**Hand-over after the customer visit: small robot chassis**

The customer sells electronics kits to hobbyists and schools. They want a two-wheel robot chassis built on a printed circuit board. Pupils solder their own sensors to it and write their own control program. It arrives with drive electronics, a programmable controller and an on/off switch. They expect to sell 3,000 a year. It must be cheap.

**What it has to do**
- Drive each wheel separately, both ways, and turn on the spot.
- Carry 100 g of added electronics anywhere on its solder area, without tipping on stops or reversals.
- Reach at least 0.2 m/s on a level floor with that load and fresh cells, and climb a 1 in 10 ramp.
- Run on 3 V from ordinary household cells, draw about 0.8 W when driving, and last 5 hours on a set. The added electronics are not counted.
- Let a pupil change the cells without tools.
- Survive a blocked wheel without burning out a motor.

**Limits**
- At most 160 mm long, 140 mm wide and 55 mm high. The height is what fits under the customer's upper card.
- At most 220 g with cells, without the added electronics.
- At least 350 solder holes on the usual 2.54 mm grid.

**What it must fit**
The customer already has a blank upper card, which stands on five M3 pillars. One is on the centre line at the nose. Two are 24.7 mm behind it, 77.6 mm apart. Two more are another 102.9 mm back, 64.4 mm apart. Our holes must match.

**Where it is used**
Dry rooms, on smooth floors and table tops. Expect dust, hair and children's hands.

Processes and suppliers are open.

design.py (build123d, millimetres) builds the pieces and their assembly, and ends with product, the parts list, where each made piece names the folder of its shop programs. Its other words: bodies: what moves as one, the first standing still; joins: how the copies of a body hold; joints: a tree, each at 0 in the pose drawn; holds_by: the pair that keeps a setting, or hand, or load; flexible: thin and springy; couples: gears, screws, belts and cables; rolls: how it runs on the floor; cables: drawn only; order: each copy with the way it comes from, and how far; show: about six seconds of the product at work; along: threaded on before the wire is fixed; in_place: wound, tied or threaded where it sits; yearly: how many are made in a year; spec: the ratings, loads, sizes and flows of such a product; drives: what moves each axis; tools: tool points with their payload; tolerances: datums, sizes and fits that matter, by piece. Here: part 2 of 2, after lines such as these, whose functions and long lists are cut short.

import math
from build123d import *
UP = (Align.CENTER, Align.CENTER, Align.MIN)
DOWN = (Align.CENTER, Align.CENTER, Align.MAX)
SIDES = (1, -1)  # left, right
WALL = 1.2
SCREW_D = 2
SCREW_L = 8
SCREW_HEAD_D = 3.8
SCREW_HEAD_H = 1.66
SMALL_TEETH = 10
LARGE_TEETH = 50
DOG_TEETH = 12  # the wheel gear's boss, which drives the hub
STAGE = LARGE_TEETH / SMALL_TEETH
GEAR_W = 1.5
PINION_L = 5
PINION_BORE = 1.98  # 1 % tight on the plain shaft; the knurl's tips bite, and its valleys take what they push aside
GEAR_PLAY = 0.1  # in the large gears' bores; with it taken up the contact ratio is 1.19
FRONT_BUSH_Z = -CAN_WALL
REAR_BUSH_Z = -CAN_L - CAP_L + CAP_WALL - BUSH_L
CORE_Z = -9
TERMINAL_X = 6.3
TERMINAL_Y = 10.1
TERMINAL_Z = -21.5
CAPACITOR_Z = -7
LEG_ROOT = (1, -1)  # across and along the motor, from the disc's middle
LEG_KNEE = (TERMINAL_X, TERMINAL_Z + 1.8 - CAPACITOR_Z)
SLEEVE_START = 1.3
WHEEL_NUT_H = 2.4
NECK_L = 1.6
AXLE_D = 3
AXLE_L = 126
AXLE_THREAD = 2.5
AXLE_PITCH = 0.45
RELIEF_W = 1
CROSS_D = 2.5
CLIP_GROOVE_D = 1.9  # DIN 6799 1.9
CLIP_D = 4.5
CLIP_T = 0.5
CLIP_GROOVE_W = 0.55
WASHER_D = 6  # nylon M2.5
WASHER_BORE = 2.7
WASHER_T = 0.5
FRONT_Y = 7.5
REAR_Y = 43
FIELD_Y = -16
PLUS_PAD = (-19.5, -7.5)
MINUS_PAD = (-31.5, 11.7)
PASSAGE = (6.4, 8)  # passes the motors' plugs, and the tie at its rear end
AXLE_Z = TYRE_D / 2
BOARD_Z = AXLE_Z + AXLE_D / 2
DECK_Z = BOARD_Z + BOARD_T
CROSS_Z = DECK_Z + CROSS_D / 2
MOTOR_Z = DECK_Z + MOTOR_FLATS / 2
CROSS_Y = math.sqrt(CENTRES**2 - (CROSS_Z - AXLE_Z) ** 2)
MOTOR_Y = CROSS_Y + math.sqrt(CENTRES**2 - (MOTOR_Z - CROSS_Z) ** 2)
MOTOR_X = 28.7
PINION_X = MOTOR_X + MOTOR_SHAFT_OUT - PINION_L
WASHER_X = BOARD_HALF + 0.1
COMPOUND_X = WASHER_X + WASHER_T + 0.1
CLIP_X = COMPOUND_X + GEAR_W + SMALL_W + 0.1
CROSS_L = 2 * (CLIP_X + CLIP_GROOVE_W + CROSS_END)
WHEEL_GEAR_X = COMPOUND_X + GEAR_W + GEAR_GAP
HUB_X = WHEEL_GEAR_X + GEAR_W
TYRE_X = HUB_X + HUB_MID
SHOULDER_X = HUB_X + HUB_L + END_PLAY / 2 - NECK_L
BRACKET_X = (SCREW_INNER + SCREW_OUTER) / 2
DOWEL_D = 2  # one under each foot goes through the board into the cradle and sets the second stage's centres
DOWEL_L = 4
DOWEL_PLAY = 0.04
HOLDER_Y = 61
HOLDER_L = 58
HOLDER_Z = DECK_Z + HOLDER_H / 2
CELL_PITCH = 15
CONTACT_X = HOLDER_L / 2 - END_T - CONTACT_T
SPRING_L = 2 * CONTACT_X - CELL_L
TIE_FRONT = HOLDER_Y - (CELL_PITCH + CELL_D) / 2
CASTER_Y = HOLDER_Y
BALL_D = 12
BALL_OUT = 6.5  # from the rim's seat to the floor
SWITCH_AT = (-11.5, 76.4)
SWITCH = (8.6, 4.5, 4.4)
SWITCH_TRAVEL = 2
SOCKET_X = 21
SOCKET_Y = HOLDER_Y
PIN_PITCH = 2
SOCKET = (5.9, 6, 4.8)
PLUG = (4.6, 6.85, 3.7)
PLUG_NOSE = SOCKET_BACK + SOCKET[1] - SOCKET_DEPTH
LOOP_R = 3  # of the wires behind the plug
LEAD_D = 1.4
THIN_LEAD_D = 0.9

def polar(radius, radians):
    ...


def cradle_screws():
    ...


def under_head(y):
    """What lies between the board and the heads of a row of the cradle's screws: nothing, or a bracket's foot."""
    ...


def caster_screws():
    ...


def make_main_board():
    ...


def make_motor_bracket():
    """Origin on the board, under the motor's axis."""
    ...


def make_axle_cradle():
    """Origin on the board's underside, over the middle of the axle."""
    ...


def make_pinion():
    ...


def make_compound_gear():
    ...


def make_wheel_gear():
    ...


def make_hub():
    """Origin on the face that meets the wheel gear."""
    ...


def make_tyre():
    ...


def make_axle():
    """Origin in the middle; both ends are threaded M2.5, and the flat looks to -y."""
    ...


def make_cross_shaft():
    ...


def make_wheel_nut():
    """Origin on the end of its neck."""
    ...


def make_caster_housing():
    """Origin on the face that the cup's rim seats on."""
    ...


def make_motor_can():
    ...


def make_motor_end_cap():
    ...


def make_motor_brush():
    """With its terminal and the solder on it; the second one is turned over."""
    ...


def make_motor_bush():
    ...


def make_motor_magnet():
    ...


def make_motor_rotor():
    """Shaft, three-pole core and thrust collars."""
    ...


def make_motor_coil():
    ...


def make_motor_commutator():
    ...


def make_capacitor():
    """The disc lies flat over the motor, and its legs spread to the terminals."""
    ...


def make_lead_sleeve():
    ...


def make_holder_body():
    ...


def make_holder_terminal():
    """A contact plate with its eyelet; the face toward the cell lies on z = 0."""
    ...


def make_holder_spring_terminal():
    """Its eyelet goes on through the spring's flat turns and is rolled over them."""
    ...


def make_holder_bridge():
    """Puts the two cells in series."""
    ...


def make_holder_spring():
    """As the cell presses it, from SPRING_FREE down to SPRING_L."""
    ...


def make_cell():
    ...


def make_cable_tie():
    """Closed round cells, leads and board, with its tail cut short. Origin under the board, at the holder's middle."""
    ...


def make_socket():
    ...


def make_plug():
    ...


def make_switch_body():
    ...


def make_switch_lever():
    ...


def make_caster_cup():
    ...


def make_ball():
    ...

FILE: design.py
# Bought: standard parts
def make_screw():
    point = 0.8 * SCREW_D
    with BuildPart() as screw:
        Cylinder(SCREW_HEAD_D / 2, SCREW_HEAD_H, align=UP)
        fillet(screw.edges().sort_by(Axis.Z)[-1], 0.9)
        Cylinder(SCREW_D / 2, SCREW_L - point, align=DOWN)
        with Locations((0, 0, -SCREW_L)):
            Cone(0.2, SCREW_D / 2, point, align=UP)
        for plane in (Plane.XZ, Plane.YZ):  # cross recess
            with BuildSketch(plane):
                Polygon((-1.1, SCREW_HEAD_H), (-0.3, 0.5), (0.3, 0.5), (1.1, SCREW_HEAD_H), align=None)
            extrude(amount=0.25, both=True, mode=Mode.SUBTRACT)
    return screw.part


def make_washer():
    with BuildPart() as washer:
        Cylinder(WASHER_D / 2, WASHER_T, align=UP)
        Hole(WASHER_BORE / 2)
    return washer.part


def make_clip():
    with BuildPart() as clip:
        with BuildSketch():
            Circle(CLIP_D / 2)
            Circle(CLIP_GROOVE_D / 2, mode=Mode.SUBTRACT)
            Polygon((0, 0), (CLIP_D / 2, -1.4), (CLIP_D / 2, 1.4), align=None, mode=Mode.SUBTRACT)
            Rectangle(CLIP_D, 0.85 * CLIP_GROOVE_D, align=(Align.MIN, Align.CENTER), mode=Mode.SUBTRACT)
        extrude(amount=CLIP_T)
    return clip.part


def outward(side, x, y, z, turn=0):
    """A place on one side whose z points out along the axles and whose y is up."""
    return Plane((side * x, y, z), x_dir=(0, side, 0), z_dir=(side, 0, 0)).location * Rot(Z=turn)


def in_motor(side):
    return outward(side, MOTOR_X, MOTOR_Y, MOTOR_Z)


def gear_turns(side):
    """Angles of wheel gear, compound gear and pinion at which their teeth mesh."""
    first = math.degrees(math.atan2(CROSS_Z - AXLE_Z, side * CROSS_Y))
    second = math.degrees(math.atan2(MOTOR_Z - CROSS_Z, side * (MOTOR_Y - CROSS_Y)))
    return first + 180 / LARGE_TEETH, first, second + 180 / SMALL_TEETH - STAGE * (first - second)


def on_leg(side):
    """Where a sleeve sits on a capacitor's leg."""
    root, knee = (Vector(side * x, 0, z) for x, z in (LEG_ROOT, LEG_KNEE))
    way = (knee - root).normalized()
    return Plane(root + way * SLEEVE_START, z_dir=way).location


def lead(diameter, colour, *points):
    """A wire through these points, heading at each from the one before to the one after."""
    ways = [(Vector(points[min(k + 1, len(points) - 1)]) - Vector(points[max(k - 1, 0)])).normalized() for k in range(len(points))]
    return {"d": diameter, "finish": f"{colour} pvc", "through": [["frame", list(p), list(way)] for p, way in zip(points, ways)]}


def under_board(x, y):
    """A place on the board's underside whose z points down."""
    return Location((x, y, BOARD_Z), (0, 180, 0))


def to_plug(x):
    """A wire's last points: along under the socket, and round into the plug's back."""
    back, z = SOCKET_Y + PLUG_NOSE + PLUG[1], BOARD_Z - SOCKET[2] / 2
    bend = [polar(LOOP_R, math.radians(a)) for a in (-90, -45, 0, 45, 90)]
    return [(x, SOCKET_Y + 2, z - 2 * LOOP_R), *[(x, back + 1.5 + dy, z - LOOP_R + dz) for dy, dz in bend], (x, back, z)]


def motor_lead(side, end, colour):
    """From a motor's front (-1) or rear (1) terminal, through the board's passage, to its plug."""
    x, y, z = MOTOR_X + TERMINAL_Z, MOTOR_Y + end * TERMINAL_X, MOTOR_Z + TERMINAL_Y
    down, pin = TIE_FRONT - PASSAGE[1] / 2 - 1 + end * 0.7, SOCKET_X - end * PIN_PITCH / 2
    over = [(x, y + 1, z), (x - 1, y + 5, z - 0.5), (3, y + 12, z - 2), (1.2, down - 2, z - 5)] if end < 0 else [(x - 1, y, z), (3.5, y + 2.5, z - 0.5), (1.6, down - 1, z - 4)]
    way = [*over, (1, down, MOTOR_Z), (1, down, DECK_Z), (1.3, down + 0.5, BOARD_Z - 1.5), (4, down + 4, BOARD_Z - 5), (8.5, down + 7.5, BOARD_Z - 6),
           (pin - 5, down + 11, BOARD_Z - 7), (pin - 1, down + 16, BOARD_Z - 8.2), *to_plug(pin)]
    return lead(THIN_LEAD_D, colour, *[(side * x, y, z) for x, y, z in way])


if __name__ == "__main__":
    bracket, pinion, compound_gear, wheel_gear = make_motor_bracket(), make_pinion(), make_compound_gear(), make_wheel_gear()
    hub, tyre, wheel_nut = make_hub(), make_tyre(), make_wheel_nut()
    can, end_cap, brush, bush, magnet = make_motor_can(), make_motor_end_cap(), make_motor_brush(), make_motor_bush(), make_motor_magnet()
    rotor, coil, commutator, capacitor, sleeve = make_motor_rotor(), make_motor_coil(), make_motor_commutator(), make_capacitor(), make_lead_sleeve()
    spring, cell, socket, plug = make_holder_spring(), make_cell(), make_socket(), make_plug()
    screw, washer, clip = make_screw(), make_washer(), make_clip()
    caster, switch = Location((0, CASTER_Y, BALL_OUT)), under_board(*SWITCH_AT) * Rot(Z=180)
    on_motor = Pos(0, TERMINAL_Y, CAPACITOR_Z)
    assembly = Compound(children=[
        Pos(0, 0, BOARD_Z) * make_main_board(),  # Main board-1
        Pos(0, 0, BOARD_Z) * make_axle_cradle(),  # Axle cradle-1
        outward(1, 0, 0, AXLE_Z) * make_axle(),  # Axle-1
        outward(1, 0, CROSS_Y, CROSS_Z) * make_cross_shaft(),  # Cross shaft-1
        *[Pos(s * BRACKET_X, MOTOR_Y, DECK_Z) * bracket for s in SIDES],  # Motor bracket
        *[in_motor(s) * can for s in SIDES],  # Motor can
        *[in_motor(s) * end_cap for s in SIDES],  # Motor end cap
        *[in_motor(s) * Pos(Z=TERMINAL_Z) * Rot(Y=a) * brush for s in SIDES for a in (0, 180)],  # Motor brush
        *[in_motor(s) * Pos(Z=z) * bush for s in SIDES for z in (FRONT_BUSH_Z, REAR_BUSH_Z)],  # Motor bush
        *[in_motor(s) * Pos(Z=CORE_Z) * Rot(Z=a) * magnet for s in SIDES for a in (0, 180)],  # Motor magnet
        *[in_motor(s) * rotor for s in SIDES],  # Motor rotor
        *[in_motor(s) * Pos(Z=CORE_Z) * Rot(Z=a) * coil for s in SIDES for a in (0, 120, 240)],  # Motor coil
        *[in_motor(s) * Pos(Z=TERMINAL_Z - 1.5) * Rot(Z=30) * commutator for s in SIDES],  # Motor commutator
        *[in_motor(s) * on_motor * capacitor for s in SIDES],  # Capacitor
        *[in_motor(s) * on_motor * on_leg(k) * sleeve for s in SIDES for k in SIDES],  # Lead sleeve
        *[outward(s, PINION_X, MOTOR_Y, MOTOR_Z, gear_turns(s)[2]) * pinion for s in SIDES],  # Pinion
        *[outward(s, WASHER_X, CROSS_Y, CROSS_Z) * washer for s in SIDES],  # Washer
        *[outward(s, COMPOUND_X, CROSS_Y, CROSS_Z, gear_turns(s)[1]) * compound_gear for s in SIDES],  # Compound gear
        *[outward(s, CLIP_X + CLIP_GROOVE_W - CLIP_T, CROSS_Y, CROSS_Z, -90) * clip for s in SIDES],  # E-clip
        *[outward(s, WHEEL_GEAR_X, 0, AXLE_Z, gear_turns(s)[0]) * wheel_gear for s in SIDES],  # Wheel gear
        *[outward(s, HUB_X, 0, AXLE_Z, gear_turns(s)[0] - 360 / DOG_TEETH) * hub for s in SIDES],  # Hub
        *[outward(s, TYRE_X, 0, AXLE_Z) * tyre for s in SIDES],  # Tyre
        *[outward(s, SHOULDER_X, 0, AXLE_Z, 20) * wheel_nut for s in SIDES],  # Wheel nut
        caster * make_caster_housing(),  # Caster housing-1
        caster * make_caster_cup(),  # Caster cup-1
        Pos(0, CASTER_Y, BALL_D / 2) * make_ball(),  # Caster ball-1
        Pos(0, HOLDER_Y, HOLDER_Z) * make_holder_body(),  # Battery holder-1
        outward(1, CONTACT_X, HOLDER_Y, HOLDER_Z) * make_holder_bridge(),  # Holder bridge-1
        outward(-1, CONTACT_X, HOLDER_Y - CELL_PITCH / 2, HOLDER_Z) * make_holder_terminal(),  # Holder terminal-1
        outward(-1, CONTACT_X, HOLDER_Y + CELL_PITCH / 2, HOLDER_Z) * make_holder_spring_terminal(),  # Holder spring terminal-1
        *[outward(-s, -CONTACT_X, HOLDER_Y - s * CELL_PITCH / 2, HOLDER_Z) * spring for s in SIDES],  # Holder spring
        *[outward(-s, SPRING_L - CONTACT_X, HOLDER_Y - s * CELL_PITCH / 2, HOLDER_Z) * cell for s in SIDES],  # Cell
        Pos(0, HOLDER_Y, BOARD_Z) * make_cable_tie(),  # Cable tie-1
        *[under_board(s * SOCKET_X, SOCKET_Y) * socket for s in SIDES],  # Socket
        *[under_board(s * SOCKET_X, SOCKET_Y) * plug for s in SIDES],  # Plug
        switch * make_switch_body(),  # Switch body-1
        switch * make_switch_lever(),  # Switch lever-1
        *[Pos(x, y, DECK_Z + under_head(y)) * screw for x, y in cradle_screws()],  # Screw
        *[Pos(x, y, DECK_Z) * screw for x, y in caster_screws()],  # Screw
    ])

# The slow winding with sintered ferrite magnets: 5.7 ohm and 7.5 mN m an ampere, so 0.5 A over idle gives the stall torque.
MOTOR = "small brushed DC motor 130, 3 V, 3600 rpm, 0.12 A, stall 0.0035 N m at 0.53 A, knurled shaft"
HOLDER = "battery holder 2 x AA back to back, 58 x 25 x 16.6, leads, 3 V"
CASTER = "ball castor 12, press-in 18, steel ball, 8 kg"
SLIDE_SWITCH = "slide switch SPDT, 8.6 x 4.4, 2 mm travel, lever 4, right angle"
NAMES = ((1, 1, "left"), (2, -1, "right"))  # copy number, side, name
LEAD_X = -HOLDER_L / 2 - LEAD_D / 2


def copies(piece, *numbers):
    return [f"{piece}-{n}" for n in numbers]


def rotor_parts(n):
    return [f"Motor rotor-{n}", f"Motor commutator-{n}", *copies("Motor coil", 3 * n - 2, 3 * n - 1, 3 * n)]


def motor_parts(n):
    return [f"Motor can-{n}", f"Motor end cap-{n}", *[c for piece in ("Motor brush", "Motor bush", "Motor magnet") for c in copies(piece, 2 * n - 1, 2 * n)], *rotor_parts(n)]


def put(parts, way, travel):
    return {"put": parts, "from": way, "travel": travel}


ABOVE, BELOW = [0, 0, 1], [0, 0, -1]

product = {
    "name": "Two-wheel PCB robot chassis",
    "yearly": 3000,
    "pieces": {
        "Main board": {"folder": "main_board", "material": "FR4", "finish": "#3f9447 plastic"},
        "Motor bracket": {"folder": "motor_bracket", "material": "ABS", "finish": "black plastic"},
        "Axle cradle": {"folder": "axle_cradle", "material": "ABS", "finish": "black plastic"},
        "Pinion": {"folder": "pinion", "material": "acetal (POM)", "finish": "white plastic"},
        "Compound gear": {"folder": "compound_gear", "material": "PA6", "finish": "white plastic"},
        "Wheel gear": {"folder": "wheel_gear", "material": "acetal (POM)", "finish": "white plastic"},
        "Hub": {"folder": "hub", "material": "acetal (POM)", "finish": "black plastic"},
        "Tyre": {"folder": "tyre", "material": "rubber NR", "finish": "black rubber"},
        "Axle": {"folder": "axle", "material": "steel C45", "finish": "nickel",
                 "threads": [{"male": True, "d": AXLE_THREAD, "pitch": AXLE_PITCH, "from": [0, 0, s * (SHOULDER_X + RELIEF_W)], "to": [0, 0, s * AXLE_L / 2]} for s in SIDES]},
        "Cross shaft": {"folder": "cross_shaft", "material": "stainless steel 303", "finish": "stainless steel"},
        "Wheel nut": {"folder": "wheel_nut", "material": "brass C360", "finish": "nickel",
                      "threads": [{"male": False, "d": AXLE_THREAD, "pitch": AXLE_PITCH, "from": [0, 0, 0], "to": [0, 0, NECK_L + WHEEL_NUT_H]}]},
        "Caster housing": {"folder": "caster_housing", "material": "acetal (POM)", "finish": "black plastic"},
        "Motor can": {"bought": MOTOR, "material": "steel", "finish": "zinc steel", "grams": 5.5},
        "Motor end cap": {"bought": MOTOR, "material": "nylon", "finish": "#d9d0b0 plastic", "grams": 1},
        "Motor brush": {"bought": MOTOR, "material": "phosphor bronze", "finish": "tin", "grams": 0.1},
        "Motor bush": {"bought": MOTOR, "material": "sintered bronze", "finish": "bronze", "grams": 0.2},
        "Motor magnet": {"bought": MOTOR, "material": "ferrite", "finish": "dark grey plastic", "grams": 2},
        "Motor rotor": {"bought": MOTOR, "material": "steel", "finish": "steel", "grams": 4.2},
        "Motor coil": {"bought": MOTOR, "material": "copper", "finish": "copper", "grams": 0.5},
        "Motor commutator": {"bought": MOTOR, "material": "copper", "finish": "copper", "grams": 0.2},
        "Capacitor": {"bought": "ceramic disc capacitor 100 nF 50 V", "material": "ceramic, tinned copper leads", "finish": "#c8642d plastic", "grams": 0.15},
        "Lead sleeve": {"bought": "silicone glass sleeving 0.6 x 1.9, 11 long", "material": "silicone", "finish": "#ead9b0 plastic", "grams": 0.04},
        "Battery holder": {"bought": HOLDER, "material": "PP", "finish": "black plastic", "grams": 5.5},
        "Holder bridge": {"bought": HOLDER, "material": "steel, nickel plated", "finish": "nickel", "grams": 0.8},
        "Holder terminal": {"bought": HOLDER, "material": "steel, nickel plated", "finish": "nickel", "grams": 0.35},
        "Holder spring terminal": {"bought": HOLDER, "material": "steel, nickel plated", "finish": "nickel", "grams": 0.4},
        "Holder spring": {"bought": HOLDER, "material": "spring steel, nickel plated", "finish": "nickel", "grams": 0.15, "flexible": True},
        "Cell": {"bought": "CELL AA", "finish": "#1c1a1f paint", "grams": 23},
        "Cable tie": {"bought": "releasable cable tie 4.8 x 200, nylon, 220 N", "material": "pa66", "finish": "black plastic", "grams": 0.9, "flexible": True},
        "Socket": {"bought": "JST S2B-PH-K-S socket, 2 ways, 2 A", "material": "pa66, tinned brass pins", "finish": "white plastic", "grams": 0.15},
        "Plug": {"bought": "JST PHR-2 plug with crimped contacts, 2 A", "material": "pa66, tinned bronze contacts", "finish": "white plastic", "grams": 0.15},
        "Switch body": {"bought": SLIDE_SWITCH, "material": "zinc steel", "finish": "zinc steel", "grams": 0.37},
        "Switch lever": {"bought": SLIDE_SWITCH, "material": "pom", "finish": "black plastic", "grams": 0.04},
        "Caster cup": {"bought": CASTER, "material": "zinc steel", "finish": "zinc steel", "grams": 15.8},
        "Caster ball": {"bought": CASTER, "material": "bearing steel", "finish": "chrome", "grams": 7.1},
        "Washer": {"bought": "NYLON M2.5"},
        "E-clip": {"bought": "DIN6799 1.9"},
        "Screw": {"bought": "TAPPING 2x8", "finish": "nickel"},
    },
    "bodies": {
        "frame": ["Main board-1"],  # the two washers count with it, though they turn freely
        **{f"{name} wheel": [f"Wheel gear-{n}", f"Hub-{n}", f"Tyre-{n}"] for n, s, name in NAMES},
        **{f"{name} compound gear": [f"Compound gear-{n}"] for n, s, name in NAMES},
        **{f"{name} rotor": [*rotor_parts(n), f"Pinion-{n}"] for n, s, name in NAMES},
        "caster ball": ["Caster ball-1"],
        "switch lever": ["Switch lever-1"],
    },
    "joins": [
        *[join for n, s, name in NAMES for join in (
            [f"Pinion-{n}", f"Motor rotor-{n}", "press"],
            [f"Wheel gear-{n}", f"Hub-{n}", "press"],  # a push fit: the boss's teeth carry the torque and the wheel nut keeps them in
            [f"Tyre-{n}", f"Hub-{n}", "press"],  # stretched over the rim, between its flanges
            [f"Capacitor-{n}", f"Motor brush-{2 * n - 1}", "solder"],
            [f"Capacitor-{n}", f"Motor brush-{2 * n}", "solder"],
            [f"Cell-{n}", "Battery holder-1", "snap"],
            ["Cable tie-1", f"Cell-{n}", "tie"],
            [f"Socket-{n}", "Main board-1", "solder"],
            [f"Plug-{n}", f"Socket-{n}", "press"],  # its sprung contacts and friction bumps hold it, and fingers pull it
        )],
        ["Cable tie-1", "Main board-1", "tie"],
        ["Switch body-1", "Main board-1", "solder"],
        ["Caster cup-1", "Caster housing-1", "press"],
        ["Holder bridge-1", "Holder spring-1", "stake"],
        ["Holder spring terminal-1", "Holder spring-2", "stake"],
    ],
    "joints": [
        *[{"name": f"{name} {part}", "type": "hinge", "on": "frame", "moves": f"{name} {part}", "at": [s * x, y, z], "axis": [1, 0, 0]}
          for n, s, name in NAMES
          for part, x, y, z in (("wheel", TYRE_X, 0, AXLE_Z), ("compound gear", COMPOUND_X + GEAR_W, CROSS_Y, CROSS_Z), ("rotor", MOTOR_X, MOTOR_Y, MOTOR_Z))],
        {"name": "caster ball", "type": "ball", "on": "frame", "moves": "caster ball", "at": [0, CASTER_Y, BALL_D / 2], "axis": [1, 0, 0]},
        {"name": "switch", "type": "slide", "on": "frame", "moves": "switch lever", "at": [*SWITCH_AT, BOARD_Z - SWITCH[2] / 2], "axis": [1, 0, 0],
         "range": [0, SWITCH_TRAVEL], "holds_by": ["Switch body-1", "Switch lever-1"]},
    ],
    "couples": [couple for n, s, name in NAMES for couple in (
        {"follows": f"{name} compound gear", "drive": f"{name} wheel", "ratio": -STAGE, "between": [f"Compound gear-{n}", f"Wheel gear-{n}"]},
        {"follows": f"{name} rotor", "drive": f"{name} compound gear", "ratio": -STAGE, "between": [f"Pinion-{n}", f"Compound gear-{n}"]},
    )],
    # With 3 V at the motor: 0.59 mN m loaded and 3.5 stalled, times 25 at 81 %; 3600 rpm free. Cells, bridge and shunt take a sixth off the peak
    "drives": [{"joint": f"{name} wheel", "by": [f"Motor can-{n}", f"Motor rotor-{n}"], "rated": 0.012, "peak": 0.071, "speed": 864, "brake": False} for n, s, name in NAMES],
    # The payload sits at the back of the pad field, near the axle. Starts, stops and reversals are ramped, or the nose nods; switched off, it coasts.
    "tools": [{"on": "Main board-1", "at": [0, FIELD_Y, DECK_Z], "payload_kg": 0.1}],
    "rolls": {"along": [0, -1, 0], "wheels": [["left wheel", "Tyre-1"], ["right wheel", "Tyre-2"], ["caster ball.turn", "Caster ball-1"]]},
    # Motor rail VM: 3 V from two AA cells; 0.25 A running, 0.9 A with both motors stalled.
    #   Red and black lead -> J1, J2 -> fuse F1 -> Q1, Q2, which the slide switch SW1 at the tail turns on -> VM. SW1 cuts drives and logic.
    # Logic rail +3V3: 3.3 V, 0.1 A, from the step-up converter U2, which holds it while VM sags to 0.9 V. It feeds the controllers U1 and U5 (ATtiny1614).
    # Left motor: bridge Q3 to Q6 and its return switch Q7 (3 A; drive, brake or coast) -> socket J3 (2 A) -> plug and two leads. Right motor: Q8 to Q12 -> J4 likewise.
    #   The comparators U3 and U4 open a return switch while its mean current is over 0.25 A, so a jammed motor takes 0.65 W at most.
    #   U1 asks for each motor's speed and direction. U5, whose program is fixed, works the bridges and takes at least 0.7 s between rest and full speed.
    # The pad field's back row carries VM, ground, +3V3, five free pins of U1 (I2C, serial, analogue) for the user's sensors, and UPDI, by which the user programs U1.
    #   Its two supplies have resettable fuses of their own: F2 (0.35 A) on VM, F3 (0.2 A) on +3V3.
    # There is no brake, encoder or sensor.
    "cables": [
        lead(LEAD_D, "red", (LEAD_X, HOLDER_Y - CELL_PITCH / 2, HOLDER_Z), (LEAD_X, 47.5, 31), (-26.5, 43, 33.5), (-21.5, 43.5, 37), (-16.5, 46, 39), (-9.5, 50.3, 39.2),
             (-3, 52.6, 38.4), (5, 52.5, 38.5), (12, 49.5, 39.5), (17.5, 45, 43.5), (15, 38.5, 47), (9, 34.5, 47), (3.5, 29, 45), (-1.5, 23, 42), (-3.5, 17, 39),
             (-6, 11.5, 35), (-9, 6, 32), (-14, 0, 30), (-18, -5, 27.5), (*PLUS_PAD, DECK_Z + 1.5), (*PLUS_PAD, DECK_Z)),
        lead(LEAD_D, "black", (LEAD_X, HOLDER_Y + CELL_PITCH / 2, HOLDER_Z), (LEAD_X, 55, 33.5), (LEAD_X, 47.5, 33.5), (-25.5, 44.5, 36), (-18, 47.5, 39), (-11, 51.6, 39.5),
             (-3, 54.1, 38.4), (4, 54, 38.6), (11, 51.5, 40), (14.5, 46.5, 42.5), (9, 40.5, 45), (2.5, 36, 45), (-2, 32, 44), (-6, 25, 43), (-10, 18, 41),
             (-16, 13, 38), (-23, 10, 35), (-29.5, 10, 31), (*MINUS_PAD, DECK_Z + 3), (*MINUS_PAD, DECK_Z)),
        *[motor_lead(s, end, colour) for s in SIDES for end, colour in ((s, "red"), (-s, "black"))],
    ],
    # The cradle lies in a nest and all screws come from above. The motors come with their leads and plugs, which drop through the board's passage.
    # The battery's leads are soldered before the gears go on.
    "order": [
        {"put": ["Axle cradle-1"]},
        put(["Axle-1"], ABOVE, 10),
        {"group": "board", "steps": [{"put": ["Main board-1"]}, put(copies("Socket", 1, 2), BELOW, 5), put(["Switch body-1", "Switch lever-1"], BELOW, 5)]},
        put(["@board"], ABOVE, 15),
        put(copies("Screw", 1, 2, 3, 4), ABOVE, 10),
        {"group": "caster", "steps": [{"put": ["Caster housing-1"]}, put(["Caster cup-1", "Caster ball-1"], BELOW, 12)]},
        put(["@caster"], BELOW, 10),
        put(copies("Screw", 13, 14), ABOVE, 10),
        *[step for n, s, name in NAMES for step in (
            {"group": f"{name} motor", "steps": [{"put": motor_parts(n)}, put([f"Pinion-{n}"], [s, 0, 0], 8)]},
            put([f"@{name} motor"], ABOVE, 10),
        )],
        put(copies("Motor bracket", 1, 2), ABOVE, 22),
        put(["Cross shaft-1"], [1, 0, 0], CROSS_L),
        put(copies("Screw", *range(5, 13)), ABOVE, 25),
        *[step for n, s, name in NAMES for step in (
            {"group": f"{name} capacitor", "steps": [{"put": [f"Capacitor-{n}"]}, {"put": copies("Lead sleeve", 2 * n - 1, 2 * n), "along": f"Capacitor-{n}"}]},
            {"put": [f"@{name} capacitor"], "path": [[s * 4, 0, 0], [0, 0, 10]]},
        )],
        put(copies("Plug", 1, 2), [0, 1, 0], 20),
        {"group": "battery", "steps": [
            {"put": ["Battery holder-1", "Holder bridge-1", "Holder terminal-1", "Holder spring terminal-1", *copies("Holder spring", 1, 2)]},
            put(["Cell-1"], [0, -1, 0], 15),
            put(["Cell-2"], [0, 1, 0], 15),
        ]},
        put(["@battery"], ABOVE, 20),
        {"put": ["Cable tie-1"], "in_place": "tied"},
        *[step for n, s, name in NAMES for step in (
            put([f"Washer-{n}"], [s, 0, 0], 12),
            put([f"Compound gear-{n}"], [s, 0, 0], 12),
            put([f"E-clip-{n}"], ABOVE, 15),
            {"group": f"{name} wheel", "steps": [{"put": [f"Hub-{n}"]}, put([f"Tyre-{n}"], [s, 0, 0], 20), put([f"Wheel gear-{n}"], [-s, 0, 0], 8)]},
            put([f"@{name} wheel"], [s, 0, 0], 30),
            put([f"Wheel nut-{n}"], [s, 0, 0], 8),
        )],
    ],
    "show": [
        {"move": {"switch": SWITCH_TRAVEL}, "seconds": 0.3},
        {"move": {"roll": 240}, "seconds": 2},
        {"move": {"roll": -120}, "seconds": 2.5},
        {"move": {"roll": 0}, "seconds": 1.5},
    ],
    "tolerances": {
        "Motor bracket": {"features": [{"at": [0, y - MOTOR_Y, -DOWEL_L / 2], "d": DOWEL_D, "size": [-0.05, 0.02]} for y in (FRONT_Y, REAR_Y)]},
        "Axle cradle": {"features": [{"at": [s * BRACKET_X, FRONT_Y, -WALL], "d": DOWEL_D + DOWEL_PLAY, "size": [-0.02, 0.05]} for s in SIDES]},
        "Pinion": {"features": [{"at": [0, 0, PINION_L / 2], "d": PINION_BORE, "size": [0, 0.07]}]},
        "Compound gear": {"features": [{"at": [0, 0, GEAR_W], "d": CROSS_D + GEAR_PLAY, "size": [-0.04, 0.03]}]},
        "Wheel gear": {"features": [{"at": [0, 0, GEAR_W], "d": AXLE_D + GEAR_PLAY, "size": [-0.04, 0.03]}]},
    },
    "spec": {"size": [AXLE_L, None, None], "grams": 185, "volts": 3, "watts": 0.8, "run_hours": 5},
}
